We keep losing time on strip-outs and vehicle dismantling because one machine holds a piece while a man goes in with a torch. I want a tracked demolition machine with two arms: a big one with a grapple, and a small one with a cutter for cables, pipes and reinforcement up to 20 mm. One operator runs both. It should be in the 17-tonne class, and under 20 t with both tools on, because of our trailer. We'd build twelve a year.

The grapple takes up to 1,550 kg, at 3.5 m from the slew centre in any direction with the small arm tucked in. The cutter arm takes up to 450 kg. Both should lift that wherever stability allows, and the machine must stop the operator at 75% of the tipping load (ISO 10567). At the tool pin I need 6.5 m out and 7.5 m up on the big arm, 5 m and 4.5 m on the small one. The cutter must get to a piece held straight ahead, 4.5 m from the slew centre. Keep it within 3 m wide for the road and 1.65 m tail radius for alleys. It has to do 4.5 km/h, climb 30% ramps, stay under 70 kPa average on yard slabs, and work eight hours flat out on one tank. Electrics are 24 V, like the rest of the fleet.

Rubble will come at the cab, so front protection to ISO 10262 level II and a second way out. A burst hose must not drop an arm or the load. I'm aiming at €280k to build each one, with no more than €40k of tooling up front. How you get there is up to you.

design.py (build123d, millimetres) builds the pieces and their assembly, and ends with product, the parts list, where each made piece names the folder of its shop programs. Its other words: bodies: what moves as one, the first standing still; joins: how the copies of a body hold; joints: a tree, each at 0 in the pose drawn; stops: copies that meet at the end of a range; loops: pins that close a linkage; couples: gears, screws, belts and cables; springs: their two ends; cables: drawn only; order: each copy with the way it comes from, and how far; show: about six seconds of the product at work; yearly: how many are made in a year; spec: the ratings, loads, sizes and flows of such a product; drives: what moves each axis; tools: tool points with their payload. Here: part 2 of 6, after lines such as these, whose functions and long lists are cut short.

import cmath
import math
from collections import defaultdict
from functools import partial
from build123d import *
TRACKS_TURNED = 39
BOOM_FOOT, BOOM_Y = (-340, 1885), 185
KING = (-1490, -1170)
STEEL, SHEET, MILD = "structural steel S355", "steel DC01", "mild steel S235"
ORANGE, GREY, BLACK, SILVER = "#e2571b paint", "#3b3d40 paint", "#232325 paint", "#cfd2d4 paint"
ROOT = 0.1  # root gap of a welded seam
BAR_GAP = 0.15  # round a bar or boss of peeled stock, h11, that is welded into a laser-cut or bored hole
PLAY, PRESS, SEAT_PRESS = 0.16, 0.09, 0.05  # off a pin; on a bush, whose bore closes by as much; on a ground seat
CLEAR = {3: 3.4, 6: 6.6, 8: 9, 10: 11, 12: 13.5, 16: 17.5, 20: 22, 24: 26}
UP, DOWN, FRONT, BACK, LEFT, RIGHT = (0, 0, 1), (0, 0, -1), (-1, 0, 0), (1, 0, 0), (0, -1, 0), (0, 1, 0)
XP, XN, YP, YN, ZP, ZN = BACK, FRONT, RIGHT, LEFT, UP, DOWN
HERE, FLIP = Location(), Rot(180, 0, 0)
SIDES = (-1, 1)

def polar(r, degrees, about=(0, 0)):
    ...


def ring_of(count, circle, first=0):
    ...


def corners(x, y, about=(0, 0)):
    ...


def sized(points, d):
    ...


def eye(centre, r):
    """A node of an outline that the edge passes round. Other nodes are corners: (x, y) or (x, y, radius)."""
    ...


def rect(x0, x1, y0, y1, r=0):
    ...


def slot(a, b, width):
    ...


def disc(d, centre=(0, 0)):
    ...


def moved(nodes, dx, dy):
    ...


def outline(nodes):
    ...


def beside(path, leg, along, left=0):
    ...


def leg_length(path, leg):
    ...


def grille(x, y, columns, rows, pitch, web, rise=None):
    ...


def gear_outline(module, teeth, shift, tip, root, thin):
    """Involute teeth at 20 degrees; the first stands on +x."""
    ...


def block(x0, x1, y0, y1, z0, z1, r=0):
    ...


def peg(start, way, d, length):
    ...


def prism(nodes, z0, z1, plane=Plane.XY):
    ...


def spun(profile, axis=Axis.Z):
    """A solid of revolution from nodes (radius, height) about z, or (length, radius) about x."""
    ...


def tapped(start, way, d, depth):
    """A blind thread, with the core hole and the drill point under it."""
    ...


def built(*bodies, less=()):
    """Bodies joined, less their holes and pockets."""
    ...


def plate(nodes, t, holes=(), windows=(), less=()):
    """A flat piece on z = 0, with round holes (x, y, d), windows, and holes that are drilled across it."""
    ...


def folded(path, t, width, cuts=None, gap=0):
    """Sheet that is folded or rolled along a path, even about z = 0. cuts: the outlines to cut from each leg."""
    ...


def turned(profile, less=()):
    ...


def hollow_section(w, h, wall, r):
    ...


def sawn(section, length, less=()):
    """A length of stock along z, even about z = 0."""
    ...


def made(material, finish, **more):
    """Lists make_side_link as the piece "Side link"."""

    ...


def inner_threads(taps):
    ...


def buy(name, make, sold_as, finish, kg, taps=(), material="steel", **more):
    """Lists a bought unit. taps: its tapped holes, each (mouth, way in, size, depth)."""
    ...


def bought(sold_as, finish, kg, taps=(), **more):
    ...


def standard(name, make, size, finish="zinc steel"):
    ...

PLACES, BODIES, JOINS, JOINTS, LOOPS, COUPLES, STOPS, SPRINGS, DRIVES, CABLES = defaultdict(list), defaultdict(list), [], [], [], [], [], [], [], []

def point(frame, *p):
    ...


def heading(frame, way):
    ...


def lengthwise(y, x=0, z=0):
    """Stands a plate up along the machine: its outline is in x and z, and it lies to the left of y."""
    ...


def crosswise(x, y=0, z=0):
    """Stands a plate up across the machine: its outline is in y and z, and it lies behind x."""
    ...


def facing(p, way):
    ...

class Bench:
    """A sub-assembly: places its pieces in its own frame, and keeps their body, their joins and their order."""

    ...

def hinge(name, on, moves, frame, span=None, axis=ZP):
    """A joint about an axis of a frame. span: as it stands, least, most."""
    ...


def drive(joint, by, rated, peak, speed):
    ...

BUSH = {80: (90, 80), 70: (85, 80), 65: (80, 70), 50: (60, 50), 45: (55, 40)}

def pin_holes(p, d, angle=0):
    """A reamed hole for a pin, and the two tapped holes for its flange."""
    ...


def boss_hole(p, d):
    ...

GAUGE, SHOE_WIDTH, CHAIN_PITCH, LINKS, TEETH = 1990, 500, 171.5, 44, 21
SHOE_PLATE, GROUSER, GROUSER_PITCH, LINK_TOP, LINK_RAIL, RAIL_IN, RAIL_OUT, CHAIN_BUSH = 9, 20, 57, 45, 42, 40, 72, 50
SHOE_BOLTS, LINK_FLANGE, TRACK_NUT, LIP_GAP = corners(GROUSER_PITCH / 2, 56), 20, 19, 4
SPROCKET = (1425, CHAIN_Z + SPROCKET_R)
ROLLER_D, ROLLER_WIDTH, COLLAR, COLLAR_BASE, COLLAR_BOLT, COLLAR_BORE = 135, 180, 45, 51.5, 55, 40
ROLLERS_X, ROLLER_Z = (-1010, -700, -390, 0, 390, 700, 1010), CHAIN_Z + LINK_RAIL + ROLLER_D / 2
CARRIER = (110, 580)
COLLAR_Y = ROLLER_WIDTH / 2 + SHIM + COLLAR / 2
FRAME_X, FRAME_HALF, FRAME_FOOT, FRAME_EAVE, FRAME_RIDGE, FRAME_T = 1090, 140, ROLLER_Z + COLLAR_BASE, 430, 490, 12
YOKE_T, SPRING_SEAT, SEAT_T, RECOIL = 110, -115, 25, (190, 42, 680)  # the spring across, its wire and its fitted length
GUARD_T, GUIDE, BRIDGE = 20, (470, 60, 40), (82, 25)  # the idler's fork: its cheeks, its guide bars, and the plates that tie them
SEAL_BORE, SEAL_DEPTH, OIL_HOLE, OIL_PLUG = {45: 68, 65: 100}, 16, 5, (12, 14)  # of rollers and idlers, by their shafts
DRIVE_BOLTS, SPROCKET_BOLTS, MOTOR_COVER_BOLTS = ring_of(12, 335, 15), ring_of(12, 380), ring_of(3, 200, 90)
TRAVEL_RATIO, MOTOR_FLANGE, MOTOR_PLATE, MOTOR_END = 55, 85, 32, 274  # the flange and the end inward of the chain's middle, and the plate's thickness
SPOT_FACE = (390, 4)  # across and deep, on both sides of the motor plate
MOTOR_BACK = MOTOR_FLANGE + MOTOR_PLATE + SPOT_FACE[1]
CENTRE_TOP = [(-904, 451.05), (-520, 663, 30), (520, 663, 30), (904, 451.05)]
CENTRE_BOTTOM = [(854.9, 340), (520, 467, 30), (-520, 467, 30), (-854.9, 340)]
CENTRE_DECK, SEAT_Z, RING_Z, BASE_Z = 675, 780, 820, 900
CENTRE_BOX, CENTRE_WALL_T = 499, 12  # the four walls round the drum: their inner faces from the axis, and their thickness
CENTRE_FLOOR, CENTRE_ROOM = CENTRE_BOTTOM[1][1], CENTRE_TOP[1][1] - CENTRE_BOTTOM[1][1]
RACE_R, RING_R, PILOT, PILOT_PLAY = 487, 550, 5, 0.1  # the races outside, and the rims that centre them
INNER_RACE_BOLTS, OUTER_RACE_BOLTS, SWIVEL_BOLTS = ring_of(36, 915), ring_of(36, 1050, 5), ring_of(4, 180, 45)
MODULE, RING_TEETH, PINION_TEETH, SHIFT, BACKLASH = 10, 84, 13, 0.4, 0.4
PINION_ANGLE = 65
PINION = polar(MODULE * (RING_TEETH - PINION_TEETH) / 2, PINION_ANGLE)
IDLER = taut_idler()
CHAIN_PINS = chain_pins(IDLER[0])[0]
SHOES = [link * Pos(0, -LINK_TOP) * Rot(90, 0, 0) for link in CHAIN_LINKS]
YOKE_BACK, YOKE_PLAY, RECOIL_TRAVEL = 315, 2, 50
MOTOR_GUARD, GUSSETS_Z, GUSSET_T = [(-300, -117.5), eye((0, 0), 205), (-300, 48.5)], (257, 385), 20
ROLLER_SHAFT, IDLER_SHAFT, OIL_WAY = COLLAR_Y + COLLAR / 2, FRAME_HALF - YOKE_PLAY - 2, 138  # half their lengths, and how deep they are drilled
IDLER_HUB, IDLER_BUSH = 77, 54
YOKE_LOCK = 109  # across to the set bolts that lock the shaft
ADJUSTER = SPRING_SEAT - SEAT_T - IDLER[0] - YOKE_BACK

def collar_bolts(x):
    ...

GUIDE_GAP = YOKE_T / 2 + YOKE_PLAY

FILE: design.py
def x_frame(path, holes):
    """A plate of the centre frame: narrow in the middle, and spreading into two legs on each side."""
    waist, foot, notch, leg = 530, 800, 260, leg_length(path, 0)
    flare = lambda a, b: [[(a, s * foot), (a, s * (foot + 1)), (b, s * (foot + 1)), (b, s * waist)] for s in SIDES]
    cuts = {0: [*flare(0, leg), rect(-60, 190, -notch, notch, 50)], 2: [*flare(leg, 0), rect(leg - 190, leg + 60, -notch, notch, 50)]}
    cuts[1] = [disc(d, (x + leg_length(path, 1) / 2, y)) for x, y, d in holes]
    middle = [beside(path, 0, leg, 150), beside(path, 0, leg, -150), beside(path, 2, 0, -150), beside(path, 2, 0, 150)]
    return built(folded(path, 12, 2 * foot, cuts), less=[prism(middle, waist, foot), prism(middle, -foot, -waist)])


@made(STEEL, BLACK)
def make_centre_top():
    return x_frame(CENTRE_TOP, [(0, 0, 140), *sized(SWIVEL_BOLTS, 12)])


@made(STEEL, BLACK)
def make_centre_bottom():
    return x_frame(CENTRE_BOTTOM, [(0, 0, 440)])


@made(STEEL, BLACK)
def make_centre_wall():
    y, (y0, z0), (y1, z1, _) = CENTRE_BOTTOM[0][0], CENTRE_TOP[3], CENTRE_TOP[2]
    eave = z0 + (z1 - z0) * (y0 - y) / (y0 - y1)
    return plate([*moved(CENTRE_BOTTOM, 0, ROOT), *moved([(-y, eave), *CENTRE_TOP[1:3], (y, eave)], 0, -ROOT)], CENTRE_WALL_T,
        windows=[slot((-40, 565), (40, 565), 60)])


# It stands between the folds of the top and bottom plates, and closes the box
@made(STEEL, BLACK)
def make_knee_wall():
    return plate(rect(-CENTRE_BOX, CENTRE_BOX, 0, CENTRE_ROOM), CENTRE_WALL_T)


DRUM, SEAT_BORE = (980, 16), 860
DRUM_GAP = 20  # degrees, where the travel hoses leave the lower drum


def rolled_drum(height, degrees):
    with BuildPart() as drum:
        with BuildSketch(Plane.XZ):
            add(outline(rect(DRUM[0] / 2 - DRUM[1], DRUM[0] / 2, 0, height)))
        revolve(axis=Axis.Z, revolution_arc=degrees)
    return drum.part


@made(STEEL, BLACK)
def make_ring_drum():
    return rolled_drum(SEAT_Z - CENTRE_DECK, 359.9)


# It carries the ring drum on down to the bottom plate
@made(STEEL, BLACK)
def make_lower_drum():
    return rolled_drum(CENTRE_ROOM, 360 - DRUM_GAP)


# Its seat and rim are cut after welding, flat within 0.2.
@made(STEEL, BLACK)
def make_ring_seat():
    t = RING_Z - SEAT_Z
    return plate(disc(1000), t + PILOT, [(0, 0, SEAT_BORE), *sized(INNER_RACE_BOLTS, 16)], less=[peg((0, 0, t), ZP, 2 * RACE_R + PILOT_PLAY, PILOT)])


SLEWING_RING = f"four-point ball slewing ring 1100, sealed, {RING_TEETH} inner teeth of module {MODULE}"


@bought(SLEWING_RING, "steel", 85)
def make_inner_race():
    pitch = MODULE * RING_TEETH / 2
    gaps = gear_outline(MODULE, RING_TEETH, SHIFT, pitch + (1.25 + SHIFT) * MODULE, pitch - (0.8 - SHIFT) * MODULE, -BACKLASH)
    race = spun([(400, 0), (RACE_R - 1, 0), (RACE_R, 1), (RACE_R, 28), (RACE_R + 10, 38), (RACE_R, 48), (RACE_R, 60), (400, 60)])
    return built(race, less=[Solid.extrude(gaps.moved(Rot(0, 0, PINION_ANGLE - TRACKS_TURNED)), (0, 0, 60)),
        *(peg((*p, 0), ZP, CLEAR[16], 60) for p in INNER_RACE_BOLTS)])


@bought(SLEWING_RING, BLACK, 95)
def make_outer_race():
    top, bore = BASE_Z - RING_Z, RACE_R + 0.2
    return turned([(bore, 15), (RING_R, 15), (RING_R, top - 1), (RING_R - 1, top), (bore, top), (bore, 48), (bore + 10, 38), (bore, 28)],
        [peg((*p, 0), ZP, CLEAR[16], top) for p in OUTER_RACE_BOLTS])


# The swivel hangs under the top plate of the centre frame, and comes out downward through the belly's opening
SWIVEL, SPINDLE_BOLTS, SWIVEL_FLANGE, SPINDLE_TOP = "hydraulic centre swivel, six passages, 350 bar", ring_of(2, 110), -32, 260


@bought(SWIVEL, BLACK, 18)
def make_swivel_body():
    z = SWIVEL_FLANGE
    body = spun([(0, -130), (68, -130), (68, z), (110, z), (110, z + 20), (68, z + 20), (68, 130), (45.1, 130), (45.1, -100), (0, -100)])
    return built(body, less=[peg((*p, z), ZP, CLEAR[12], 20) for p in SWIVEL_BOLTS])


@bought(SWIVEL, "steel", 14, [((*p, SPINDLE_TOP), ZN, 10, 25) for p in SPINDLE_BOLTS])
def make_swivel_spindle():
    return turned([(0, -99.8), (45, -99.8), (45, 130.2), (68, 130.2), (68, SPINDLE_TOP), (40, SPINDLE_TOP), (40, 330), (0, 330)])


UNDER = Rot(0, 0, TRACKS_TURNED)


def fit_face_seals(bench, d, place, half, wheel, body):
    """Shuts both ends of a wheel's bore; it is then filled with gear oil through its shaft, and plugged."""
    for end in (place, place * FLIP):
        seat = end * Pos(0, 0, half - SEAL_DEPTH)
        bench.step([bench.copy(f"Seal ring {d}", seat, body, press=wheel), bench.copy(f"Seal seat {d}", seat)], heading(end, ZP), 100)


def fit_roller(bench, name, place):
    """A roller on its bushes and shaft, bolted to the face that lies COLLAR_BASE along the y of place."""
    unit = Bench(name, bench.frame * place, "undercarriage")
    shell = unit.put("Roller", body=name)
    for end in (HERE, FLIP):
        unit.put("Bush 45", end * Pos(0, 0, ROLLER_WIDTH / 2 - SEAL_DEPTH - 1 - BUSH[45][1]), heading(end, ZP), body=name, press=shell)
    axle = unit.put("Roller shaft")
    fit_face_seals(unit, 45, HERE, ROLLER_WIDTH / 2, shell, name)
    unit.put_pair("Roller collar", COLLAR_Y - COLLAR / 2, COLLAR, press=axle)
    unit.put("Oil plug", Pos(0, 0, -ROLLER_SHAFT), ZN, 12)
    bench.take(unit, heading(place, YN))
    bench.bolt(16, 50, [(x, COLLAR_BASE - 30, s * COLLAR_Y) for x in collar_bolts(0) for s in SIDES], YN, place)
    hinge(name, "undercarriage", name, unit.frame)


def weld_side_frame(side, s):
    frame = Bench(f"{side} side frame", UNDER * Pos(0, s * GAUGE / 2, 0), "undercarriage")
    out = (0, s, 0)
    beam = frame.put("Side frame", Rot(0, 0, 90 + 90 * s) * crosswise(0))
    frame.put("Spring bulkhead", crosswise(SPRING_SEAT), DOWN, weld=beam)
    end = frame.put("Side frame end", crosswise(FRAME_X), BACK, weld=beam)
    guards, guides = [], {-1: [], 1: []}
    for k in SIDES:
        frame.put("Roller bar", Pos(0, k * COLLAR_Y, FRAME_FOOT) * Rot(0, 0, 90 - 90 * k), DOWN, weld=beam)
        guards.append(frame.put("Idler guard", lengthwise(k * (FRAME_HALF + GUARD_T / 2) + GUARD_T / 2), (0, k, 0), weld=beam))
        for level, bars in guides.items():
            seat = Pos(-FRAME_X, k * (FRAME_HALF - GUIDE[1] / 2), IDLER[1] + level * GUIDE_GAP) * Rot(90 - 90 * level, 0, 0)
            bars.append(frame.put("Yoke guide", seat, FRONT, weld=[guards[-1], beam]))
        frame.put("Carrier cradle", Pos(CARRIER[0], 0, 0) * Rot(0, 0, 90 - 90 * k) * crosswise(-75), UP, weld=beam)
    for level, bars in guides.items():
        seat = Pos(-FRAME_X, 0, IDLER[1] + level * (GUIDE_GAP + GUIDE[2])) * Rot(90 - 90 * level, 0, 0)
        frame.put("Fork bridge", seat, (0, 0, level), weld=[*bars, *guards])
    motor = frame.put("Motor plate", lengthwise(-s * (MOTOR_FLANGE + MOTOR_PLATE / 2) + MOTOR_PLATE / 2 + SPOT_FACE[1], *SPROCKET), BACK, weld=end)
    gussets = [frame.put("Motor gusset", Pos(0, 0, z + GUSSET_T / 2) * Rot(90 + 90 * s, 0, 0) * Pos(0, 0, -GUSSET_T / 2), (0, -s, 0),
        weld=[beam, end, motor]) for z in GUSSETS_Z]
    frame.put("Motor guard", lengthwise(-s * (MOTOR_BACK + MOTOR_END) / 2, *SPROCKET), (0, -s, 0), weld=[motor, *gussets])
    for x in (-830, 850):
        frame.put("Track step", Pos(x, s * FRAME_HALF, 360) * Rot(0, 0, 90 - 90 * s), out, weld=beam)
    return frame, beam


def fit_track(under, side, s):
    track = Pos(0, s * GAUGE / 2, 0)
    for k, x in enumerate(ROLLERS_X, 1):
        fit_roller(under, f"{side} roller {k}", track * lengthwise(0, x, ROLLER_Z))
    fit_roller(under, f"{side} carrier roller", track * lengthwise(0, *CARRIER) * Rot(0, 0, 180))

    wheel, yoke, recoil = f"{side} idler", f"{side} idler yoke", f"{side} recoil"
    front = Bench(wheel, UNDER * track * Pos(IDLER[0], 0, IDLER[1]), yoke)
    idler = front.put("Idler", lengthwise(0), body=wheel)
    for end in (lengthwise(0), lengthwise(0) * FLIP):
        front.put("Idler bush", end * Pos(0, 0, IDLER_HUB - SEAL_DEPTH - 1 - IDLER_BUSH), heading(end, ZP), body=wheel, press=idler)
    fit_face_seals(front, 65, lengthwise(0), IDLER_HUB, idler, wheel)
    front.put("Idler yoke", Pos(0, 0, -YOKE_T / 2), BACK)
    front.put("Idler shaft", lengthwise(0), RIGHT)
    front.put("Oil plug", lengthwise(0) * Pos(0, 0, -IDLER_SHAFT), RIGHT, 12)
    front.bolt(12, 45, [(-(65 - PLAY) / 2 - 45, k * YOKE_LOCK, 0) for k in SIDES], FRONT)
    cage, seat = Bench(recoil, front.frame, yoke), YOKE_BACK + ADJUSTER
    adjuster = cage.put("Track adjuster", Location(Plane((YOKE_BACK, 0, 0), (0, -s, 0), BACK)))
    spring = cage.put("Recoil spring", facing((seat - RECOIL[2], 0, 0), BACK), BACK, ADJUSTER, "undercarriage")
    cup = cage.put("Spring seat", facing((seat, 0, 0), BACK), BACK, 70, "undercarriage")
    nut = cage.put("Nut M24", facing((seat + SEAT_T, 0, 0), BACK), BACK, 40)
    front.take(cage, BACK, 60)
    under.take(front, FRONT, 1600)
    JOINTS.append({"name": recoil, "type": "slide", "on": "undercarriage", "moves": yoke, "at": point(front.frame, 0, 0, 0),
        "axis": heading(UNDER, BACK), "range": [0, RECOIL_TRAVEL]})
    STOPS.extend({"joint": recoil, "at": at, "between": [piece, cup]} for at, piece in ((0, nut), (RECOIL_TRAVEL, adjuster)))
    SPRINGS.append({"copy": spring, "from": [yoke, point(front.frame, seat - RECOIL[2], 0, 0)], "to": ["undercarriage", point(front.frame, seat, 0, 0)]})
    hinge(wheel, yoke, wheel, front.frame, axis=LEFT)

    axle, hub, rotor = track * Pos(SPROCKET[0], 0, SPROCKET[1]) * Rot(-90 * s, 0, 0), f"{side} sprocket", f"{side} motor rotor"
    seated = next(p for p in CHAIN_PINS if p.real > SPROCKET[0]) - complex(*SPROCKET)
    phase = axle * Rot(0, 0, -s * math.degrees(cmath.phase(seated)))
    unit = under.step([under.copy("Travel motor case", axle * Rot(0, 0, 90 + 90 * s)), under.copy("Travel motor rotor", axle, rotor),
        under.copy("Travel hub", phase, hub)], (0, s, 0))
    under.bolt(16, 50, [(*p, -MOTOR_FLANGE - MOTOR_PLATE) for p in DRIVE_BOLTS], ZN, axle, reach=300)
    under.put("Motor cover", track * lengthwise(-s * 278 + 3, *SPROCKET), (0, -s, 0))
    under.bolt(10, 20, [(*p, -281) for p in MOTOR_COVER_BOLTS], ZN, axle * Rot(0, 0, 90 + 90 * s))
    sprocket = under.put("Sprocket", phase * Pos(0, 0, -20), (0, s, 0), body=hub)
    under.bolt(16, 65, [(*p, 20) for p in SPROCKET_BOLTS], ZP, phase, hub)

    chain = under.copy("Track chain", track * lengthwise(0))
    under.steps.append({"put": [chain], "in_place": "wound"})
    for shoe in SHOES[::-1]:
        place = track * lengthwise(0) * shoe
        under.put("Shoe", place, (0, s, 0), SHOE_WIDTH + 10)
        under.bolt(16, 50, [(*p, SHOE_PLATE) for p in SHOE_BOLTS], ZP, place)

    travel = f"{side} travel"
    hinge(travel, "undercarriage", hub, UNDER * axle, axis=(0, 0, -s))
    hinge(rotor, "undercarriage", rotor, UNDER * axle, axis=(0, 0, -s))
    COUPLES.append({"follows": rotor, "drive": travel, "ratio": -TRAVEL_RATIO, "between": [unit[1], unit[2]], "unit": True})
    COUPLES.append({"follows": wheel, "drive": travel, "between": [idler, sprocket], "belt": chain})
    drive(travel, unit[:2], 13000, 16000, 305)  # 110 kN of pull in low speed, 5.5 km/h in high


def build_undercarriage():
    under = Bench("undercarriage", UNDER, "undercarriage")
    bottom = under.put("Centre bottom", crosswise(0))
    lower = under.put("Lower drum", Pos(0, 0, CENTRE_FLOOR) * Rot(0, 0, DRUM_GAP / 2), weld=bottom)
    walls = [under.put("Centre wall", crosswise(x), weld=bottom) for x in (-CENTRE_BOX - CENTRE_WALL_T, CENTRE_BOX)]
    knees = under.put_pair("Knee wall", CENTRE_BOX, CENTRE_WALL_T, UP, lengthwise(0, 0, CENTRE_FLOOR), weld=[bottom, *walls])
    beams = []
    for side, s in (("left", -1), ("right", 1)):
        frame, beam = weld_side_frame(side, s)
        under.take(frame, (0, s, 0))
        JOINS.extend([beam, other, "weld"] for other in (bottom, *walls))
        beams.append(beam)
    top = under.put("Centre top", crosswise(0), weld=[*walls, *beams, *knees, lower])
    drum = under.put("Ring drum", Pos(0, 0, CENTRE_DECK), weld=top)
    under.put("Ring seat", Pos(0, 0, SEAT_Z), weld=drum)
    for side, s in (("left", -1), ("right", 1)):
        fit_track(under, side, s)
    upright = Rot(0, 0, -TRACKS_TURNED)
    under.step([under.copy("Swivel body", Pos(0, 0, CENTRE_DECK)), under.copy("Swivel spindle", upright * Pos(0, 0, CENTRE_DECK), "upper")], DOWN, 450)
    under.bolt(12, 35, [(*p, CENTRE_DECK + SWIVEL_FLANGE) for p in SWIVEL_BOLTS], DOWN)
    under.step([under.copy("Inner race", Pos(0, 0, RING_Z)), under.copy("Outer race", upright * Pos(0, 0, RING_Z), "upper")], UP)
    under.bolt(16, 85, [(*p, RING_Z + 60) for p in INNER_RACE_BOLTS])
    return under


# ---------------------------------------------------------------- upper frame
BASE_T, DECK_Z, DECK_T, COVER_Z, COVER_T = 25, 1040, 12, 2020, 8
FLOOR_Z = BASE_Z + BASE_T
NOSE, LEFT_EDGE, RIGHT_EDGE, FIREWALL_X, TAIL_X, SLAB_X, TAIL_R, TAIL_FOOT = -1260, -1200, 1240, 330, 790, 1060, 1480, 870
FIREWALL_T = 6
TOWER, TOWER_T, EAR, EAR_T = 325, 25, 75, 25  # inner faces from the boom's middle, and from a cylinder's
TOWER_TAIL, TOWER_WAY = 1210, 15  # the towers run on under the counterweight, which keeps this far off their welds
LIFT_FOOT, LIFT_Y = (-865, 1500), 250
WEBS_X, WEB_T, WEB_TOP, WEB_CAP = (-640, 310), 15, 1400, (150, 20)
SWING_FOOT, SWING_Z, BEAM, BEAM_Z = (-1620, -100), 1170, (250, 450, -930, 540), 1140  # the beam's depth, height and ends
SMALL_EAR, SMALL_EAR_T, KING_Z = 42, 20, 1165
TIE_RODS = [(1160, -400), (1160, 400), (1230, -220), (1230, 220)]
SLEW_BOLTS, LOCK_BOLTS = [polar(136, 36 * k + PINION_ANGLE + 18, PINION) for k in range(10)], ring_of(2, 230)
TURNTABLE, SLEW_SPIGOT, BOLT_HATCH = 1150, 180, polar(915 / 2, 150)  # each inner ring bolt in turn comes under the hatch
SLEW_RATIO = 20

# Where each unit stands, and its bolts from there
ENGINE, ENGINE_FEET = (720, -120), corners(270, 290)
COOLER, COOLER_FEET = (690, -730), corners(290, 90)
AIR_CLEANER, AIR_CLEANER_FEET, CLEANER_AXIS = (385, -980), corners(22, 90), (95, 700)
MUFFLER, MUFFLER_FEET = (995, 560), corners(35, 130)
MAIN_VALVE, MAIN_VALVE_FEET, VALVE_PORTS = (-400, 790), corners(210, 160), (range(-175, 176, 70), (70, 160, 250))
SUB_VALVE, SUB_VALVE_FEET = (-1155, BOOM_Y), corners(55, 220)
BATTERIES, BATTERY_FEET = [(-990, 760), (-990, 940)], [(-165, 0), (165, 0)]
FUSE_BOX, FUSE_BOX_FEET = (-400, 1130), [(-68, 0), (68, 0)]
PILOT_VALVE, PILOT_VALVE_FEET = (-680, 690), [(0, -50), (0, 50)]
EARTH_BOLTS = [(-1215, 760), (400, -250)]  # of the battery and of the engine
FUEL_TANK, OIL_TANK = (-80, 490, 810, 1236, 2000), (-60, 290, 565, 800, 1950)  # front, back, left, right, top
CAB_Y, CAB_MOUNTS, CABLE_HOLE, CAB_AIR = -700, corners(625, 390, (-465, 0)), (40, 150), (0, -290)
BEARER, STEP_LEDGE, LEDGE_BOLT = (100, 40), (-810, -200, 70, 25), (-785, 585)
LEFT_DOOR, RIGHT_DOOR = (FIREWALL_X + 8, TAIL_X - 3), (FUEL_TANK[1] + 17, TAIL_X - 10)
LATCH_X, KEEPER_X, KEEPER_WIDTH, KEEPER_BOLTS = (660, 690), 55, 50, (56, 88)  # the keeper from its latch, and its bolts from the edge
SUCTION, FUEL_PORTS, TANK_FLOOR = (680, 1250), [(900, 1100), (960, 1560)], 8  # across and high in the tanks' backs; fuel out and back
OIL_DRAINS, CLEAN_OUT, GAUGE_Z, GAUGE_PITCH = [(640, 1520), (720, 1520), (765, 1580)], (1670, 140), 1850, 76  # in the tanks' fronts
FUEL_SENDER, SENDER_HOLE, SENDER_LENGTH = (40, 880), 40, 920
RETURN_WAY, HEATER_WAY = (-40, 1900), (-310, 1400)  # across and high, where these hoses pass the firewall
PARTITION_Y, PARTITION_Z, PARTITION_T = (370, 720), 1640, 3
PARTITION_BOLTS = [[(y, PARTITION_Z + 35) for y in (420, 670)], [(MUFFLER[1] + 60 * s, PARTITION_Z - 35) for s in SIDES]]  # in firewall and bracket
AIR_OUT = (610, 1030, -115, 480)  # in the base plate, under the engine
STEP_TABS = [(-1140, 620, 0), (-600, 1120, -90), (-200, 1120, -90)]


def tank_bolts(tank):
    return corners((tank[1] - tank[0]) / 2 + 18, 80, tank_middle(tank))


def tank_middle(tank):
    return (tank[0] + tank[1]) / 2, (tank[2] + tank[3]) / 2


def keeper_bolts(latch_x, s):
    return [(latch_x + KEEPER_X, (LEFT_EDGE, RIGHT_EDGE)[s > 0] - s * inward) for inward in KEEPER_BOLTS]


def on(z, points):
    return [(*p[:2], z) for p in points]


@made(STEEL, GREY, threads=inner_threads([((*p, 0), ZP, 24, BASE_T) for p in TIE_RODS]))
def make_base_plate():
    nodes = [(NOSE, -190), (-700, -190), eye((0, 0), 640), (600, -520), (1040, -880), (1360, -330), (1360, 330), (1040, 880), (600, 640),
        (NOSE + 7, 640), (NOSE + 7, 575), (NOSE, 575)]
    holes = [(0, 0, TURNTABLE + 2 * BAR_GAP), *sized(TIE_RODS, 24), *sized(moved(SUB_VALVE_FEET, *SUB_VALVE), 12)]
    return plate(nodes, BASE_T, holes, [rect(*AIR_OUT, 60)])


# It is welded into the base plate. Then the ring's seat and rim and the slew drive's bore are cut in one set-up, which fixes the mesh
@made(STEEL, GREY)
def make_turntable():
    holes = [(0, 0, 150), (*PINION, SLEW_SPIGOT + PILOT_PLAY), (*BOLT_HATCH, 50), *sized(OUTER_RACE_BOLTS + SLEW_BOLTS, 16), *sized(LOCK_BOLTS, 12)]
    return plate(disc(TURNTABLE), BASE_T + PILOT, holes, less=[spun(rect(RACE_R - 2, RING_R + PILOT_PLAY / 2, 0, PILOT))])


@bought("rubber blanking plug for a 50 mm hole", "black rubber", 0.04, material="rubber NBR")
def make_hatch_plug():
    return turned([(0, -15), (24, -15), (25.2, -12), (25.2, 0), (31, 0), (31, 4), (0, 4)])


@made(STEEL, GREY)
def make_tower():
    nodes = [(NOSE, FLOOR_Z), (TOWER_TAIL, FLOOR_Z), (TOWER_TAIL, DECK_Z - DECK_T), (325, DECK_Z - DECK_T), (325, 1450, 100),
        eye(BOOM_FOOT, 115), (NOSE, 1340)]
    return plate(nodes, TOWER_T, [*pin_holes(BOOM_FOOT, 80), (*LIFT_FOOT, 70)],
        [rect(-605, -195, 1080, 1320, 40), disc(160, (-105, 1385)), disc(60, (CABLE_HOLE[0], 980))])


@made(STEEL, GREY)
def make_tower_web():
    ways = [rect(a, b, 1110, 1290, 40) for a, b in ((-295, -190), (-120, 120), (190, 295))]
    return plate(rect(-TOWER, TOWER, FLOOR_Z, WEB_TOP), WEB_T, windows=ways)


@made(STEEL, GREY)
def make_web_cap():
    """Carries the lift ears' thrust from the top of the front web across to the towers."""
    return plate(rect(0, WEB_CAP[0], -TOWER, TOWER), WEB_CAP[1])


# It is welded to the base plate, up the front web and over its cap. The pins go in from between the two ears, clear of the cab
@made(STEEL, GREY)
def make_lift_ear():
    web, toe = WEBS_X[0], WEBS_X[0] + WEB_CAP[0]
    return plate([(-1050, FLOOR_Z), (web, FLOOR_Z), (web, WEB_TOP), (toe, WEB_TOP), (toe, WEB_TOP + 15), eye(LIFT_FOOT, 85)], EAR_T,
        pin_holes(LIFT_FOOT, 70))


RAIL, OUTRIGGER, BEAM_TUBE = (80, 130, 5, 10), (60, 100, 5, 10), (*BEAM[:2], 12, 24)
CORNER_R = 460
LEFT_REACH, RIGHT_REACH = BOOM_Y - TOWER - TOWER_T - LEFT_EDGE - RAIL[0], RIGHT_EDGE - RAIL[0] - BOOM_Y - TOWER - TOWER_T


@made(STEEL, GREY)
def make_left_rail():
    return sawn(hollow_section(*RAIL), TAIL_X - 5 - NOSE)


@made(STEEL, GREY)
def make_right_rail():
    return sawn(hollow_section(*RAIL), TAIL_X - 5 - NOSE - CORNER_R - 10)


@made(STEEL, GREY)
def make_left_outrigger():
    return sawn(hollow_section(*OUTRIGGER), LEFT_REACH)


@made(STEEL, GREY)
def make_right_outrigger():
    return sawn(hollow_section(*OUTRIGGER), RIGHT_REACH)


@made(STEEL, GREY)
def make_cab_bearer():
    """Under the deck, from the left rail to the tower; two of the cab's four bolts go into it."""
    y = LEFT_EDGE + RAIL[0]
    return plate(rect(-BEARER[0] / 2, BEARER[0] / 2, y, y + LEFT_REACH), BEARER[1], [(0, CAB_Y + across, 24) for _, across in CAB_MOUNTS[:2]])


@made(STEEL, GREY)
def make_step_ledge():
    y = BOOM_Y + TOWER + TOWER_T
    return plate(rect(*STEP_LEDGE[:2], y, y + STEP_LEDGE[2]), STEP_LEDGE[3], [(*LEDGE_BOLT, 10)])


@made(STEEL, GREY)
def make_corner_skirt():
    return folded([(NOSE + CORNER_R + 10, RIGHT_EDGE), (NOSE, RIGHT_EDGE, CORNER_R), (NOSE, 580)], 6, RAIL[1])


@made(STEEL, GREY)
def make_deck():
    left, right, back = BOOM_Y - TOWER - TOWER_T - ROOT, BOOM_Y + TOWER + TOWER_T + ROOT, TAIL_X - 5
    nodes = [(NOSE, LEFT_EDGE), (back, LEFT_EDGE), (back, -1160), (SLAB_X - 5, -880), (SLAB_X - 5, 880), (back, 1160), (back, RIGHT_EDGE),
        (NOSE, RIGHT_EDGE, CORNER_R), (NOSE, right), (326, right), (326, left), (NOSE, left)]
    m12 = moved(ENGINE_FEET, *ENGINE) + moved(MAIN_VALVE_FEET, *MAIN_VALVE) + tank_bolts(FUEL_TANK) + tank_bolts(OIL_TANK)
    m10 = moved(COOLER_FEET, *COOLER) + moved(AIR_CLEANER_FEET, *AIR_CLEANER) + moved(MUFFLER_FEET, *MUFFLER) + moved(FUSE_BOX_FEET,
        *FUSE_BOX) + [p for b in BATTERIES for p in moved(BATTERY_FEET, *b)]
    m10 += moved(PILOT_VALVE_FEET, *PILOT_VALVE) + EARTH_BOLTS + keeper_bolts(LATCH_X[0], -1) + keeper_bolts(LATCH_X[1], 1)
    # Air comes in ahead of the cooler, here and through the door; it leaves under the engine and through hatch and cover
    air_ways = [rect(435, 715, -1085, -855, 30), [(790, -1090, 15), (1000, -870, 15), (790, -870, 15)], rect(420, 1000, -115, 105, 40),
        rect(420, 900, 235, 480, 40)]
    ways = [*sized(moved([CABLE_HOLE], 0, CAB_Y), 60), *sized(moved([CAB_AIR], 0, CAB_Y), 110), *sized(map(tank_middle, (FUEL_TANK, OIL_TANK)), 60)]
    return plate(nodes, DECK_T, [*sized(m12, 12), *sized(m10, 10), *sized(moved(CAB_MOUNTS, 0, CAB_Y), CLEAR[24]),
        *((x, y, CLEAR[10]) for x, y, _ in STEP_TABS), *ways], air_ways)


HOSES_IN, HOSES_UP, SWING_HOSES = (BOOM_Y, 1260), -830, (-330, 1290)  # where the sub front's hoses pass the beam's walls


@made(STEEL, GREY)
def make_front_beam():
    middle = (BEAM[2] + BEAM[3]) / 2
    ways = [peg((0, z - BEAM_Z, middle - y), way, d, BEAM[0])
        for (y, z), way, d in ((HOSES_IN, XP, 110), (SWING_HOSES, XN, 60), ((HOSES_UP, BEAM_Z), YP, 110))]
    return sawn(hollow_section(*BEAM_TUBE), BEAM[3] - BEAM[2], ways)


@made(STEEL, GREY)
def make_beam_end():
    return plate(rect(-BEAM[0] / 2, BEAM[0] / 2, -BEAM[1] / 2, BEAM[1] / 2, 24), 12, [(0, 0, 30)])


KING_LUGS, LUG_T, LUG_TONGUE, DIAPHRAGM_T = (KING_Z - 160, KING_Z + 120), 40, 340, 20


# Each lug runs on inside the beam and is welded to both its walls: 210 MPa at the neck when the sub boom's cylinder stalls.
@made(STEEL, GREY)
def make_king_lug():
    front, back, mouth = NOSE - BEAM[0] + BEAM_TUBE[2] + 0.5, NOSE - BEAM_TUBE[2] - 0.5, BEAM[2]
    middle = (front + back) / 2
    nodes = [eye(KING, 100), (NOSE, LEFT_EDGE + 10), (NOSE, mouth), (back, mouth), (back, mouth + LUG_TONGUE), (front, mouth + LUG_TONGUE),
        (front, mouth - DIAPHRAGM_T), (-1450, -980, 15)]
    return plate(nodes, LUG_T, [boss_hole(KING, 80)], [slot((middle, HOSES_UP), (middle, HOSES_UP + 100), 110)])


@made(STEEL, GREY)
def make_king_diaphragm():
    """Closes the beam round the lugs, and passes their couple into it as torsion."""
    x, z, root = BEAM[0] / 2, BEAM[1] / 2, BEAM_TUBE[2] - BEAM[0] / 2
    slots = [n for lug in KING_LUGS for low, high in [(lug - BEAM_Z, lug - BEAM_Z + LUG_T + 1)] for n in ((x, low), (root, low), (root, high), (x, high))]
    return plate([(-x, -z, 24), (x, -z, 24), *slots, (x, z, 24), (-x, z, 24)], DIAPHRAGM_T)


SWING_PAD, SWING_PAD_T, SWING_EAR = (-170, 230), 25, (-130, 190)  # their ends, across the machine from the pin


@made(STEEL, GREY)
def make_swing_pad():
    """Spans the beam's front wall from corner to corner, and carries the ears' couple into its top and bottom: 130 MPa at a stall."""
    z = BEAM[1] / 2 - BEAM_TUBE[3]
    return plate(rect(*SWING_PAD, -z, z, 20), SWING_PAD_T)


@made(STEEL, GREY)
def make_swing_ear():
    x, y = NOSE - BEAM[0] - SWING_PAD_T, SWING_FOOT[1]
    return plate([(x, y + SWING_EAR[1]), eye(SWING_FOOT, 55), (x, y + SWING_EAR[0])], SMALL_EAR_T, pin_holes(SWING_FOOT, 50))


@made(MILD, GREY)
def make_firewall():
    nodes = [(LEFT_EDGE, DECK_Z), (805, DECK_Z), (805, COVER_Z - 12), (-1150, COVER_Z - 12), (LEFT_EDGE, 1890)]
    ways = [slot((600, SUCTION[1]), (720, SUCTION[1]), 160), slot((0, 1480), (240, 1480), 150), moved(slot((-35, 0), (35, 0), 76), *RETURN_WAY)]
    return plate(nodes, FIREWALL_T, [(*HEATER_WAY, 70), *sized(PARTITION_BOLTS[0], 8)], ways)


TOP_BOLTS, HOOD_NOSE_BOLTS = [(360, y) for y in (-1030, -500, 0, 400, 760)], [(324, y) for y in (-80, 185, 450)]

@made(MILD, GREY)
def make_firewall_cap():
    return plate(rect(310, 380, -1055, 805), 12, sized(TOP_BOLTS + HOOD_NOSE_BOLTS, 8))


# ---------------------------------------------------------------- slew drive
SLEW_DRIVE = f"slew drive: piston motor 64 cm3, 280 bar reliefs, spring brake, planetary reducer {SLEW_RATIO}:1 and hardened pinion shaft, 5.1 kN m"
PINION_Z, PINION_WIDTH = RING_Z + 2, 62
SLEW_FLANGE = 30


@bought(SLEW_DRIVE, BLACK, 78)
def make_slew_drive_case():
    case = spun([(45.1, -30), (SLEW_SPIGOT / 2 - 1, -30), (SLEW_SPIGOT / 2, -27), (SLEW_SPIGOT / 2, 0), (155, 0), (155, SLEW_FLANGE),
        (105, SLEW_FLANGE), (105, 150), (115, 160), (115, 320), (95, 330), (95, 500),
        (0, 500), (0, 470), (60, 470), (60, 340), (16.1, 340), (16.1, 300), (95, 300), (95, 170), (45.1, 170)])
    holes = [peg((x - PINION[0], y - PINION[1], 0), ZP, CLEAR[16], SLEW_FLANGE) for x, y in SLEW_BOLTS]
    return built(case, block(-80, 80, -70, 70, 499, 560, 8), less=holes)


@bought(SLEW_DRIVE, "steel", 9)
def make_slew_motor_rotor():
    return turned([(0, 240.5), (16, 240.5), (16, 340.2), (55, 340.2), (55, 469.8), (0, 469.8)], [peg((*p, 380), ZP, 18, 90) for p in ring_of(9, 76)])


@bought(SLEW_DRIVE, "steel", 26)
def make_slew_pinion():
    z, tip = PINION_Z - FLOOR_Z, MODULE * (PINION_TEETH / 2 + 1 + SHIFT)
    teeth = Solid.extrude(gear_outline(MODULE, PINION_TEETH, SHIFT, tip, tip - 2.25 * MODULE, BACKLASH).moved(Pos(0, 0, z)), (0, 0, PINION_WIDTH))
    return built(teeth, spun([(0, z + PINION_WIDTH), (45, z + PINION_WIDTH), (45, 170.2), (90, 170.2), (90, 240), (0, 240)]))


# The lock turns the spindle through two rubber bushes, and leaves it free to follow the swivel's body
@made(STEEL, GREY)
def make_swivel_lock():
    return plate(rect(-150, 150, -68, 68, 15), 10, [(0, 0, 82), *sized(LOCK_BOLTS, 40), *sized(SPINDLE_BOLTS, CLEAR[10])])


@bought("rubber bush 40 x 30 with steel sleeve, M12", "black rubber", 0.07, material="rubber NBR")
def make_torque_bush():
    return turned([(CLEAR[12] / 2, 0), (19, 0), (20.3, 3), (20.3, 27), (19, 30), (CLEAR[12] / 2, 30)])


# ---------------------------------------------------------------- engine, pumps, valves and tanks
CRANK_Z, FLYWHEEL_Y, FAN_Z, FAN_Y, SHROUD = 310, 470, 500, -470, 155  # the shroud from the cooler's middle: it covers two thirds of the fan
PUMP_BOLTS = ring_of(12, 428.6, 15)  # SAE 3 flywheel housing


@bought("rubber cable bush for a 60 mm hole, 32 long", "black rubber", 0.04, material="rubber EPDM")
def make_cable_bush():
    return turned([(26, -32), (30, -32), (30, 0), (37, 0), (37, 3), (26, 3)])


def foot_holes(feet, d, t):
    return [peg((*p, 0), ZP, CLEAR[d], t) for p in feet]


@bought("diesel engine, four cylinders, 3.0 l, 69 kW at 2000 rpm, with fan, starter, 24 V 50 A alternator, air-conditioning compressor, controller and rubber mounts",
    "#55595e paint", 340, [((x, FLYWHEEL_Y, CRANK_Z + z), YN, 10, 25) for x, z in PUMP_BOLTS])
def make_engine():
    body = [block(-130, 130, -320, 300, 40, 200, 25), block(-165, 165, -350, 350, 180, 560, 15), block(-135, 135, -340, 330, 540, 700, 12),
        block(-105, 105, -325, 315, 690, 790, 30)]
    ends = [peg((0, 340, CRANK_Z), YP, 452, FLYWHEEL_Y - 340), peg((0, -340, CRANK_Z), YN, 170, 60), peg((0, -340, FAN_Z), YN, 130, 160)]
    blades = [prism([(40, -25), (250, -70), (250, 70), (40, 25)], -3, 3, Plane(lengthwise(FAN_Y, 0, FAN_Z) * Rot(0, 0, 60 * k) * Rot(30, 0, 0))) for k in range(6)]
    parts = [peg((-215, -330, 480), YP, 140, 190), peg((-215, -330, 345), YP, 110, 140), peg((215, 100, 330), YP, 120, 245), peg((205, -60, 650), YP, 190, 150),
        peg((-160, -280, 630), YP, 90, 540), peg((205, -250, 260), ZP, 100, 170), block(-200, -160, -50, 190, 330, 500)]
    feet = [s for x, y in ENGINE_FEET for s in (peg((x, y, 0), ZP, 70, 28), peg((x * 0.74, y, 0), ZP, 90, 215),
        block(*sorted((x * 0.74, x)), y - 25, y + 25, 0, 20))]
    return built(*body, *ends, *blades, *parts, *feet, less=foot_holes(ENGINE_FEET, 12, 28))


@bought("hydraulic pump set: two variable piston pumps 2 x 110 l/min at 343 bar, gear pumps 80 l/min at 245 bar and 30 l/min at 40 bar, power-limited, SAE 3",
    "#55595e paint", 85)
def make_pump_set():
    bell = spun([(0, 0), (226, 0), (226, 15), (190, 15), (125, 70), (0, 70)])
    return built(bell, block(-125, 125, -115, 115, 60, 290, 25), block(-90, 90, 110, 165, 100, 260, 8), peg((0, 0, 280), ZP, 130, 85),
        peg((0, 0, 360), ZP, 100, 65), less=foot_holes(PUMP_BOLTS, 10, 15))


BAFFLE_BOLTS = corners(305, 300, (0, 480))


@bought("cooler pack: radiator, oil cooler with bypass valve, charge cooler and condenser with drier, with fan shroud", "aluminium", 58,
    [((x, -70, z), YP, 8, 16) for x, z in BAFFLE_BOLTS], material="aluminium")
def make_cooler_pack():
    fins = [block(x, x + 12, -71, -60, 90, 820) for x in range(-275, 275, 30)]
    fan = (ENGINE[0] - COOLER[0], 40, FAN_Z)
    return built(block(-320, 320, -70, 70, 0, 880, 4), block(-320, 320, -110, 110, 0, 8), peg((0, 0, 875), ZP, 60, 25), peg(fan, YP, 546, SHROUD - 40),
        less=[peg(fan, YP, 540, SHROUD), *fins, *foot_holes(COOLER_FEET, 10, 8)])


INTAKE = (955, 1965)  # where the engine's air hose passes the baffle


@made(SHEET, BLACK)
def make_cooler_baffle():
    """Shuts the bay round the cooler, so that the fan draws only fresh air; its edges carry foam strip."""
    front, back, foot, top, x = FIREWALL_X + 8, SLAB_X - 2, DECK_Z + 2, COVER_Z - 2, COOLER[0]
    nodes = [(front, foot), (x - 322, foot), (x - 322, foot + 8), (x - 290, foot + 8), (x - 290, DECK_Z + 850), (x + 290, DECK_Z + 850),
        (x + 290, foot + 8), (x + 322, foot + 8), (x + 322, foot), (back - 3, foot), (back - 3, top), (384, top), (384, top - 12), (front, top - 12)]
    return plate(nodes, 2, [*sized(moved(BAFFLE_BOLTS, x, DECK_Z), CLEAR[8]), (*INTAKE, 66)])


# Its lid faces the radiator door, and the element is drawn out through that.
@bought("engine air cleaner with bracket", "black plastic", 7, material="PP")
def make_air_cleaner():
    x, z = CLEANER_AXIS
    return built(block(-38, 38, -110, 110, 0, 8), block(-10, 10, -50, 50, 0, z), peg((x, -180, z), YP, 220, 335), peg((x, -185, z), YP, 235, 60),
        less=foot_holes(AIR_CLEANER_FEET, 10, 8))


STACK, BRACKET = (MUFFLER[0] - 25, MUFFLER[1]), (10, 22)  # the bracket's two faces, from the muffler's foot


@bought("exhaust muffler with stack and bracket", "blackened steel", 22,
    [((BRACKET[0], y - MUFFLER[1], z - DECK_Z), XP, 8, BRACKET[1] - BRACKET[0]) for y, z in PARTITION_BOLTS[1]])
def make_muffler():
    x = STACK[0] - MUFFLER[0]
    return built(block(-55, 55, -150, 150, 0, 8), block(*BRACKET, -100, 100, 0, 760), peg((-480, 0, 780), XP, 240, 520),
        peg((x, 0, 800), ZP, 80, 340), less=[peg((x, 0, 920), ZP, 74, 220), *foot_holes(MUFFLER_FEET, 10, 8)])


PARTITION_X = (FIREWALL_X + FIREWALL_T, MUFFLER[0] + BRACKET[0] - PARTITION_T)
PARTITION = [(PARTITION_X[0], PARTITION_Z + 60), (PARTITION_X[0], PARTITION_Z, 2 * PARTITION_T), (PARTITION_X[1], PARTITION_Z, PARTITION_T),
    (PARTITION_X[1], PARTITION_Z - 60)]


@made(SHEET, GREY)
def make_pump_partition():
    """With its wall it shuts the muffler off from the pumps and their hoses, so that no jet of oil reaches it."""
    holes = {leg: [disc(CLEAR[8], (beside(PARTITION, leg, 0)[1] - z, sum(PARTITION_Y) / 2 - y)) for y, z in bolts] for leg, bolts in zip((0, 2), PARTITION_BOLTS)}
    return folded(PARTITION, PARTITION_T, PARTITION_Y[1] - PARTITION_Y[0], holes)


@made(SHEET, GREY)
def make_partition_wall():
    return plate(rect(PARTITION_X[0] + 2 * PARTITION_T, PARTITION_X[1] - PARTITION_T, PARTITION_Z + PARTITION_T, COVER_Z - 15), PARTITION_T)


@bought("main control valve, nine spools with CAN pilot heads 24 V, 343 bar, with reliefs and holding valves", "#55595e paint", 110)
def make_main_valve():
    caps = [peg((x, y, 300), ZP, 48, 110) for x in range(-160, 161, 80) for y in (-55, 55)]
    ports = [peg((x, -100, z), YN, 42, 45) for x in VALVE_PORTS[0] for z in VALVE_PORTS[1]]
    return built(block(-225, 225, -175, 175, 0, 18), block(-205, 205, -110, 110, 10, 310, 8), *caps, *ports, less=foot_holes(MAIN_VALVE_FEET, 12, 18))


@bought("sub control valve, six spools, 245 bar, with reliefs and holding valves, twelve proportional solenoids 24 V 0.75 A", "#55595e paint", 40)
def make_sub_valve():
    spools = range(-150, 151, 60)
    coils = [peg((x, y, 160), ZP, 42, 80) for y in spools for x in (-35, 35)]
    return built(block(-75, 75, -245, 245, 0, 15), block(-65, 65, -190, 190, 10, 170, 6), *coils, less=foot_holes(SUB_VALVE_FEET, 12, 15))


@bought("pilot shut-off solenoid valve 24 V 0.8 A, 40 bar, dumps to tank without current", "#55595e paint", 3)
def make_pilot_valve():
    return built(block(-25, 25, -65, 65, 0, 8), block(-30, 30, -32, 32, 0, 90, 4), peg((0, 0, 85), ZP, 40, 65), less=foot_holes(PILOT_VALVE_FEET, 10, 8))


@bought("lead battery 12 V 65 Ah in its tray", "black plastic", 19, material="PP")
def make_battery():
    return built(block(-185, 185, -60, 60, 0, 8), block(-145, 145, -85, 85, 0, 205, 6),
        *(peg((x, 50, 200), ZP, 18, 25) for x in (-110, 110)), less=foot_holes(BATTERY_FEET, 10, 8))


@bought("fuse box 24 V with battery isolator, 300 A starter fuse, 80 A main fuse, branch fuses and CAN lamp relay", "black plastic", 2, material="PA6")
def make_fuse_box():
    return built(block(-80, 80, -30, 30, 0, 8), block(-55, 55, -40, 40, 0, 120, 6), peg((0, 0, 115), ZP, 40, 30), less=foot_holes(FUSE_BOX_FEET, 10, 8))


def tank_wrap(tank):
    return [(tank[1], DECK_Z + TANK_FLOOR), (tank[1], tank[4], 40), (tank[0], tank[4], 40), (tank[0], DECK_Z + TANK_FLOOR)]


def tank_shell(tank, back, top, more=()):
    """back, more: across, high and size of the holes in its back, and of further holes in its front. top: x, y and size."""
    path, middle = tank_wrap(tank), tank_middle(tank)[1]
    front = [(middle, *CLEAN_OUT), *((middle, GAUGE_Z + s * GAUGE_PITCH / 2, 10) for s in SIDES), *more]
    return folded(path, 4, tank[3] - tank[2] - 8, {0: [disc(d, (z - path[0][1], middle - y)) for y, z, d in back],
        1: [disc(d, (beside(path, 1, 0)[0] - x, middle - y)) for x, y, d in top],
        2: [disc(d, (beside(path, 2, 0)[1] - z, middle - y)) for y, z, d in front]})


def tank_floor(tank):
    x0, x1, y0, y1, _ = tank
    y = (y0 + y1) / 2
    nodes = [(x0, y0), (x1, y0), (x1, y - 105), (x1 + 36, y - 105, 8), (x1 + 36, y + 105, 8), (x1, y + 105), (x1, y1), (x0, y1),
        (x0, y + 105), (x0 - 36, y + 105, 8), (x0 - 36, y - 105, 8), (x0, y - 105)]
    return plate(nodes, TANK_FLOOR, [*sized(tank_bolts(tank), CLEAR[12]), (*tank_middle(tank), 20)])


def tank_end(tank):
    return plate(tank_wrap(tank), 4)


@made(MILD, ORANGE)
def make_fuel_tank_shell():
    return tank_shell(FUEL_TANK, sized(FUEL_PORTS, 9), [(*tank_middle(FUEL_TANK), 80), (*FUEL_SENDER, SENDER_HOLE)])


@made(MILD, ORANGE)
def make_fuel_tank_end():
    return tank_end(FUEL_TANK)


@made(MILD, ORANGE)
def make_fuel_tank_floor():
    return tank_floor(FUEL_TANK)


@made(MILD, GREY)
def make_oil_tank_shell():
    return tank_shell(OIL_TANK, [(*SUCTION, 70)], [(*tank_middle(OIL_TANK), 130)], sized(OIL_DRAINS, 9))


@made(MILD, GREY)
def make_oil_tank_end():
    return tank_end(OIL_TANK)


@made(MILD, GREY)
def make_oil_tank_floor():
    return tank_floor(OIL_TANK)


@bought("weld-on filler neck with vented cap, 80 mm", GREY, 1)
def make_filler_cap():
    return turned([(40, 0), (46, 0), (46, 35), (60, 35), (60, 62), (52, 70), (0, 70), (0, 60), (40, 60)])


@bought("tank-top return filter 630 l/min, 10 micron, with weld flange, filler and breather", GREY, 9)
def make_return_filter():
    return built(spun([(0, -400), (64.5, -400), (64.5, 0), (82, 0), (82, 60), (74, 68), (0, 68)]), peg((0, 0, 35), YN, 60, 100))


@bought("weld-on clean-out flange 140 with its cover and NBR seal", GREY, 3)
def make_tank_cover():
    heads = [prism(ring_of(6, 15), 0, 21).moved(Pos(*p)) for p in ring_of(8, 164)]
    return built(spun([(70, 0), (92, 0), (92, 16), (0, 16), (0, 10), (70, 10)]), *heads)


@bought("weld-on sight level gauge, 76 centres", "clear", 0.2)
def make_level_gauge():
    return built(prism(slot((0, -GAUGE_PITCH / 2), (0, GAUGE_PITCH / 2), 30), 0, 18))


@bought(f"fuel level sender {SENDER_LENGTH} with reserve warning, CAN, 24 V, with its weld flange", GREY, 0.9)
def make_fuel_sender():
    return turned([(0, -SENDER_LENGTH), (17.5, -SENDER_LENGTH), (17.5, 0), (35, 0), (35, 8), (25, 8), (25, 22), (0, 22)])


@bought("weld-on drain boss with magnetic plug", GREY, 0.2)
def make_drain_plug():
    return built(peg((0, 0, 0), ZP, 40, 22), prism(ring_of(6, 27.7), 22, 32))


def hose_tail(d, bore):
    return turned([(bore / 2, 0), (d / 2 + 6, 0), (d / 2 + 6, 4), (d / 2, 4), (d / 2, 28), (d / 2 + 1, 29), (d / 2 - 0.5, 36), (bore / 2, 36)])


@bought("weld-on suction port 76 with 100 micron strainer and shut-off flap", GREY, 0.9)
def make_suction_tail():
    meshes = [block(-40, 40, -12, 12, z, z + 40).rotate(Axis.Z, a) for a in (0, 90) for z in (-190, -140, -90)]
    return built(hose_tail(76, 70), spun([(32, 0), (32, -200), (34.5, -200), (34.5, 0)]), spun(rect(32, 36, 0, 4)), less=meshes)


buy("Drain tail", partial(hose_tail, 12, 9), "weld-on hose tail 12", GREY, 0.03)  # the fuel tank takes the same


# ---------------------------------------------------------------- counterweight and covers
SLABS, SLAB_T, SLAB_R, SLAB_HALF, DRAFT = 7, 150, 1372, 840, math.tan(math.radians(1.05))
ROOF_Z, TAIL_BOLTS = FLOOR_Z + SLABS * SLAB_T, [(1130, -520), (1340, 60), (1130, 560)]
TAIL_INSIDE = [(0, ROOF_Z), (1386, ROOF_Z, 12), (1422, TAIL_FOOT)]
LEDGE = [(TAIL_X - 10, 1095), (1060, 1150, 400), (1330, 1550, 300), (TAIL_R + 10, 1565)]


@made("cast iron", ORANGE)
def make_counterweight_shell():
    lean = lambda r, z: (r - DRAFT * (z - TAIL_FOOT), z)
    skin = spun([lean(1452, TAIL_FOOT), (*lean(1452, 1960), 50), (1388, COVER_Z, 30), (0, COVER_Z), *TAIL_INSIDE])
    skirt = spun([lean(1435, TAIL_FOOT), lean(TAIL_R, TAIL_FOOT), lean(TAIL_R, 1600), lean(1435, 1600)])
    skirt &= prism([(LEDGE[0][0], 0), *LEDGE, (LEDGE[-1][0], 0)], -TAIL_R, TAIL_R, Plane.XZ)
    front = prism([(-2000, 0), (TAIL_X - DRAFT * TAIL_FOOT, 0), (TAIL_X + DRAFT * (2500 - TAIL_FOOT), 2500), (-2000, 2500)], -2000, 2000, Plane.XZ)
    hatch = spun([(0, 1900), (1327, 1900), (1333, 2100), (0, 2100)]) & prism([(0, 1900), (SLAB_X - 3, 1900), (SLAB_X + 3, 2100), (0, 2100)],
        -2000, 2000, Plane.XZ)
    return built(skin, skirt, less=[front, hatch, *(peg((*p, ROOF_Z), ZP, CLEAR[24], 50) for p in TIE_RODS),
        *(tapped(p, ZN, 8, 16) for p in on(COVER_Z, TAIL_BOLTS))])


def tail_slab(right, notches=()):
    with BuildPart() as slab:
        with BuildSketch():
            Circle(SLAB_R)
            add(outline(rect(SLAB_X, TAIL_R, -SLAB_HALF, right)), mode=Mode.INTERSECT)
            add([outline(cut) for cut in (*(disc(CLEAR[24], p) for p in TIE_RODS), *notches)], mode=Mode.SUBTRACT)
        extrude(amount=SLAB_T)
    return slab.part


@made(MILD, GREY)
def make_counterweight_slab():
    return tail_slab(SLAB_HALF)


# The lowest slab straddles the left tower, and ends at the right one
@made(MILD, GREY)
def make_foot_slab():
    y = BOOM_Y - TOWER - TOWER_T / 2
    return tail_slab(BOOM_Y + TOWER - TOWER_WAY, [slot((SLAB_X, y), (TOWER_TAIL, y), TOWER_T + 2 * TOWER_WAY)])


TIE_ROD = 1150


def make_tie_rod():
    return built(peg((0, 0, 0), ZN, 24, TIE_ROD))


standard("Tie rod", make_tie_rod, f"ROD M24x{TIE_ROD}")
DOOR_T, DOOR_GAP, HINGES_Z, HINGE_POST, KNUCKLE = 3, 4, (1200, 1700), (50, 12), 11
DOOR_SECTION = [(-1060, COVER_Z - DOOR_GAP), (-1150, COVER_Z - DOOR_GAP, 20), (LEFT_EDGE, 1900, 60), (LEFT_EDGE, DECK_Z + DOOR_GAP)]
LATCH_Z, LATCH_BOLTS, LATCH_REACH, LATCH_TRAVEL = 1430, [(0, -23), (0, 23)], 40, 13


def side_door(door, latch_x, louvres=(), mesh=()):
    """latch_x: from the door's middle."""
    at = beside(DOOR_SECTION, 2, 0)[1] - LATCH_Z
    latch = [rect(at - 14.5, at + 14.5, *sorted(latch_x + x * math.copysign(1, latch_x) for x in (-15, LATCH_REACH + 1)))]
    return folded(DOOR_SECTION, DOOR_T, door[1] - door[0], {1: louvres, 2: [*mesh, *latch, *(disc(CLEAR[6], (at + y, latch_x)) for _, y in LATCH_BOLTS)]})


@made(SHEET, ORANGE)
def make_radiator_door():
    top, middle = beside(DOOR_SECTION, 2, 0)[1], sum(LEFT_DOOR) / 2
    mesh = grille(top - 1865, 490 - middle, 14, 9, 28, 6) + grille(top - 1365, 574 - middle, 8, 6, 28, 6)
    return side_door(LEFT_DOOR, LATCH_X[0] - middle, [slot((28, y - middle), (78, y - middle), 16) for y in range(490, 745, 31)], mesh)


@made(SHEET, ORANGE)
def make_pump_door():
    return side_door(RIGHT_DOOR, sum(RIGHT_DOOR) / 2 - LATCH_X[1])


@made(MILD, ORANGE)
def make_hinge_post():
    return plate(rect(0, HINGE_POST[0], HINGES_Z[0] - 60, HINGES_Z[1] + 60), HINGE_POST[1])  # on the firewall's edge and the fuel tank's corner


DOOR_HINGE = "weld-on door hinge 80 x 60 x 2.5 with a stop at 90 degrees"


def knuckle(d, y0, y1):
    return peg((0, y0, KNUCKLE / 2), YP, d, y1 - y0)


@bought(DOOR_HINGE, ORANGE, 0.09)
def make_frame_leaf():
    ends = [part for y in (-40, 20.1) for part in (knuckle(KNUCKLE, y, y + 19.9), block(-8, -1, y, y + 19.9, 0, 2.5))]
    return built(block(-30, -6, -40, 40, 0, 2.5), *ends, knuckle(6, -40, 40))


@bought(DOOR_HINGE, ORANGE, 0.07)
def make_door_leaf():
    heel = block(-3, 3, -20, 20, KNUCKLE - 2, 20)
    return built(block(6, 30, -40, 40, 0, 2.5), block(1, 8, -20, 20, 0, 2.5), knuckle(KNUCKLE, -20, 20), heel, less=[knuckle(6.1, -20, 20)])


DOOR_LATCH = "paddle slam latch for machine doors and escape hatches, with sprung bolt and a release knob inside"


@bought(DOOR_LATCH, ORANGE, 0.3, [((*p, 0), ZP, 6, 10) for p in LATCH_BOLTS])
def make_door_latch():
    ways = [block(-14, 14, -7.1, 7.1, -24.6, -14.4), block(-11, LATCH_TRAVEL - 5, -10.1, 10.1, -24.6, -14.4), prism(rect(-28, 28, -14, 14, 5), 6, 14)]
    knob = spun([(0, -60), (13, -60, 4), (13, -48), (5, -44), (5, -29), (0, -29)])
    return built(prism(rect(-44, 44, -32, 32, 8), 0, 14), block(-14, 14, -14, 14, -29, 0), knob, less=ways)


@bought(DOOR_LATCH, "zinc steel", 0.06)
def make_latch_bolt():
    bar = prism([(-2, -14.5), (LATCH_REACH, -14.5), (LATCH_REACH, -16), (LATCH_REACH - 12, -24.5), (-2, -24.5)], -7, 7, Plane.XZ)
    return built(bar, block(LATCH_TRAVEL - 11, LATCH_TRAVEL - 5, -10, 10, -24.5, -14.5))


@made(MILD, GREY)
def make_latch_keeper():
    y = LEFT_EDGE + DOOR_T + 0.5
    path = [(y, LATCH_Z + 30), (y, DECK_Z, 26), (y + 100, DECK_Z)]
    return folded(path, 10, KEEPER_WIDTH, {1: [disc(CLEAR[10], (LEFT_EDGE + inward - y - 26, 0)) for inward in KEEPER_BOLTS]})


HANDLE_BOLTS = [(760, -250), (890, -250)]
CAMERA, CAMERA_FEET, CAMERA_WAY = (1340, -20), [(0, -42), (0, 42)], (990, -40)
SERVICE_HATCH, SERVICE_BOLTS = (420, 920, -60, 440), corners(232, 232, (670, 190))  # over the engine's rear half


LID_SEAL, LID_GAP, LID_CATCH, LID_RIB, LID_KEEPER_T = (20, 5, 4), 14, (30, 43, 58), (340, 20, 6), 16  # the seal's width, free and fitted height
HINGE_FOOT, HINGE_FOOT_T, HINGE_LEAF, HINGE_BOLTS_Y = 48, 8, 10, (-18, 18)
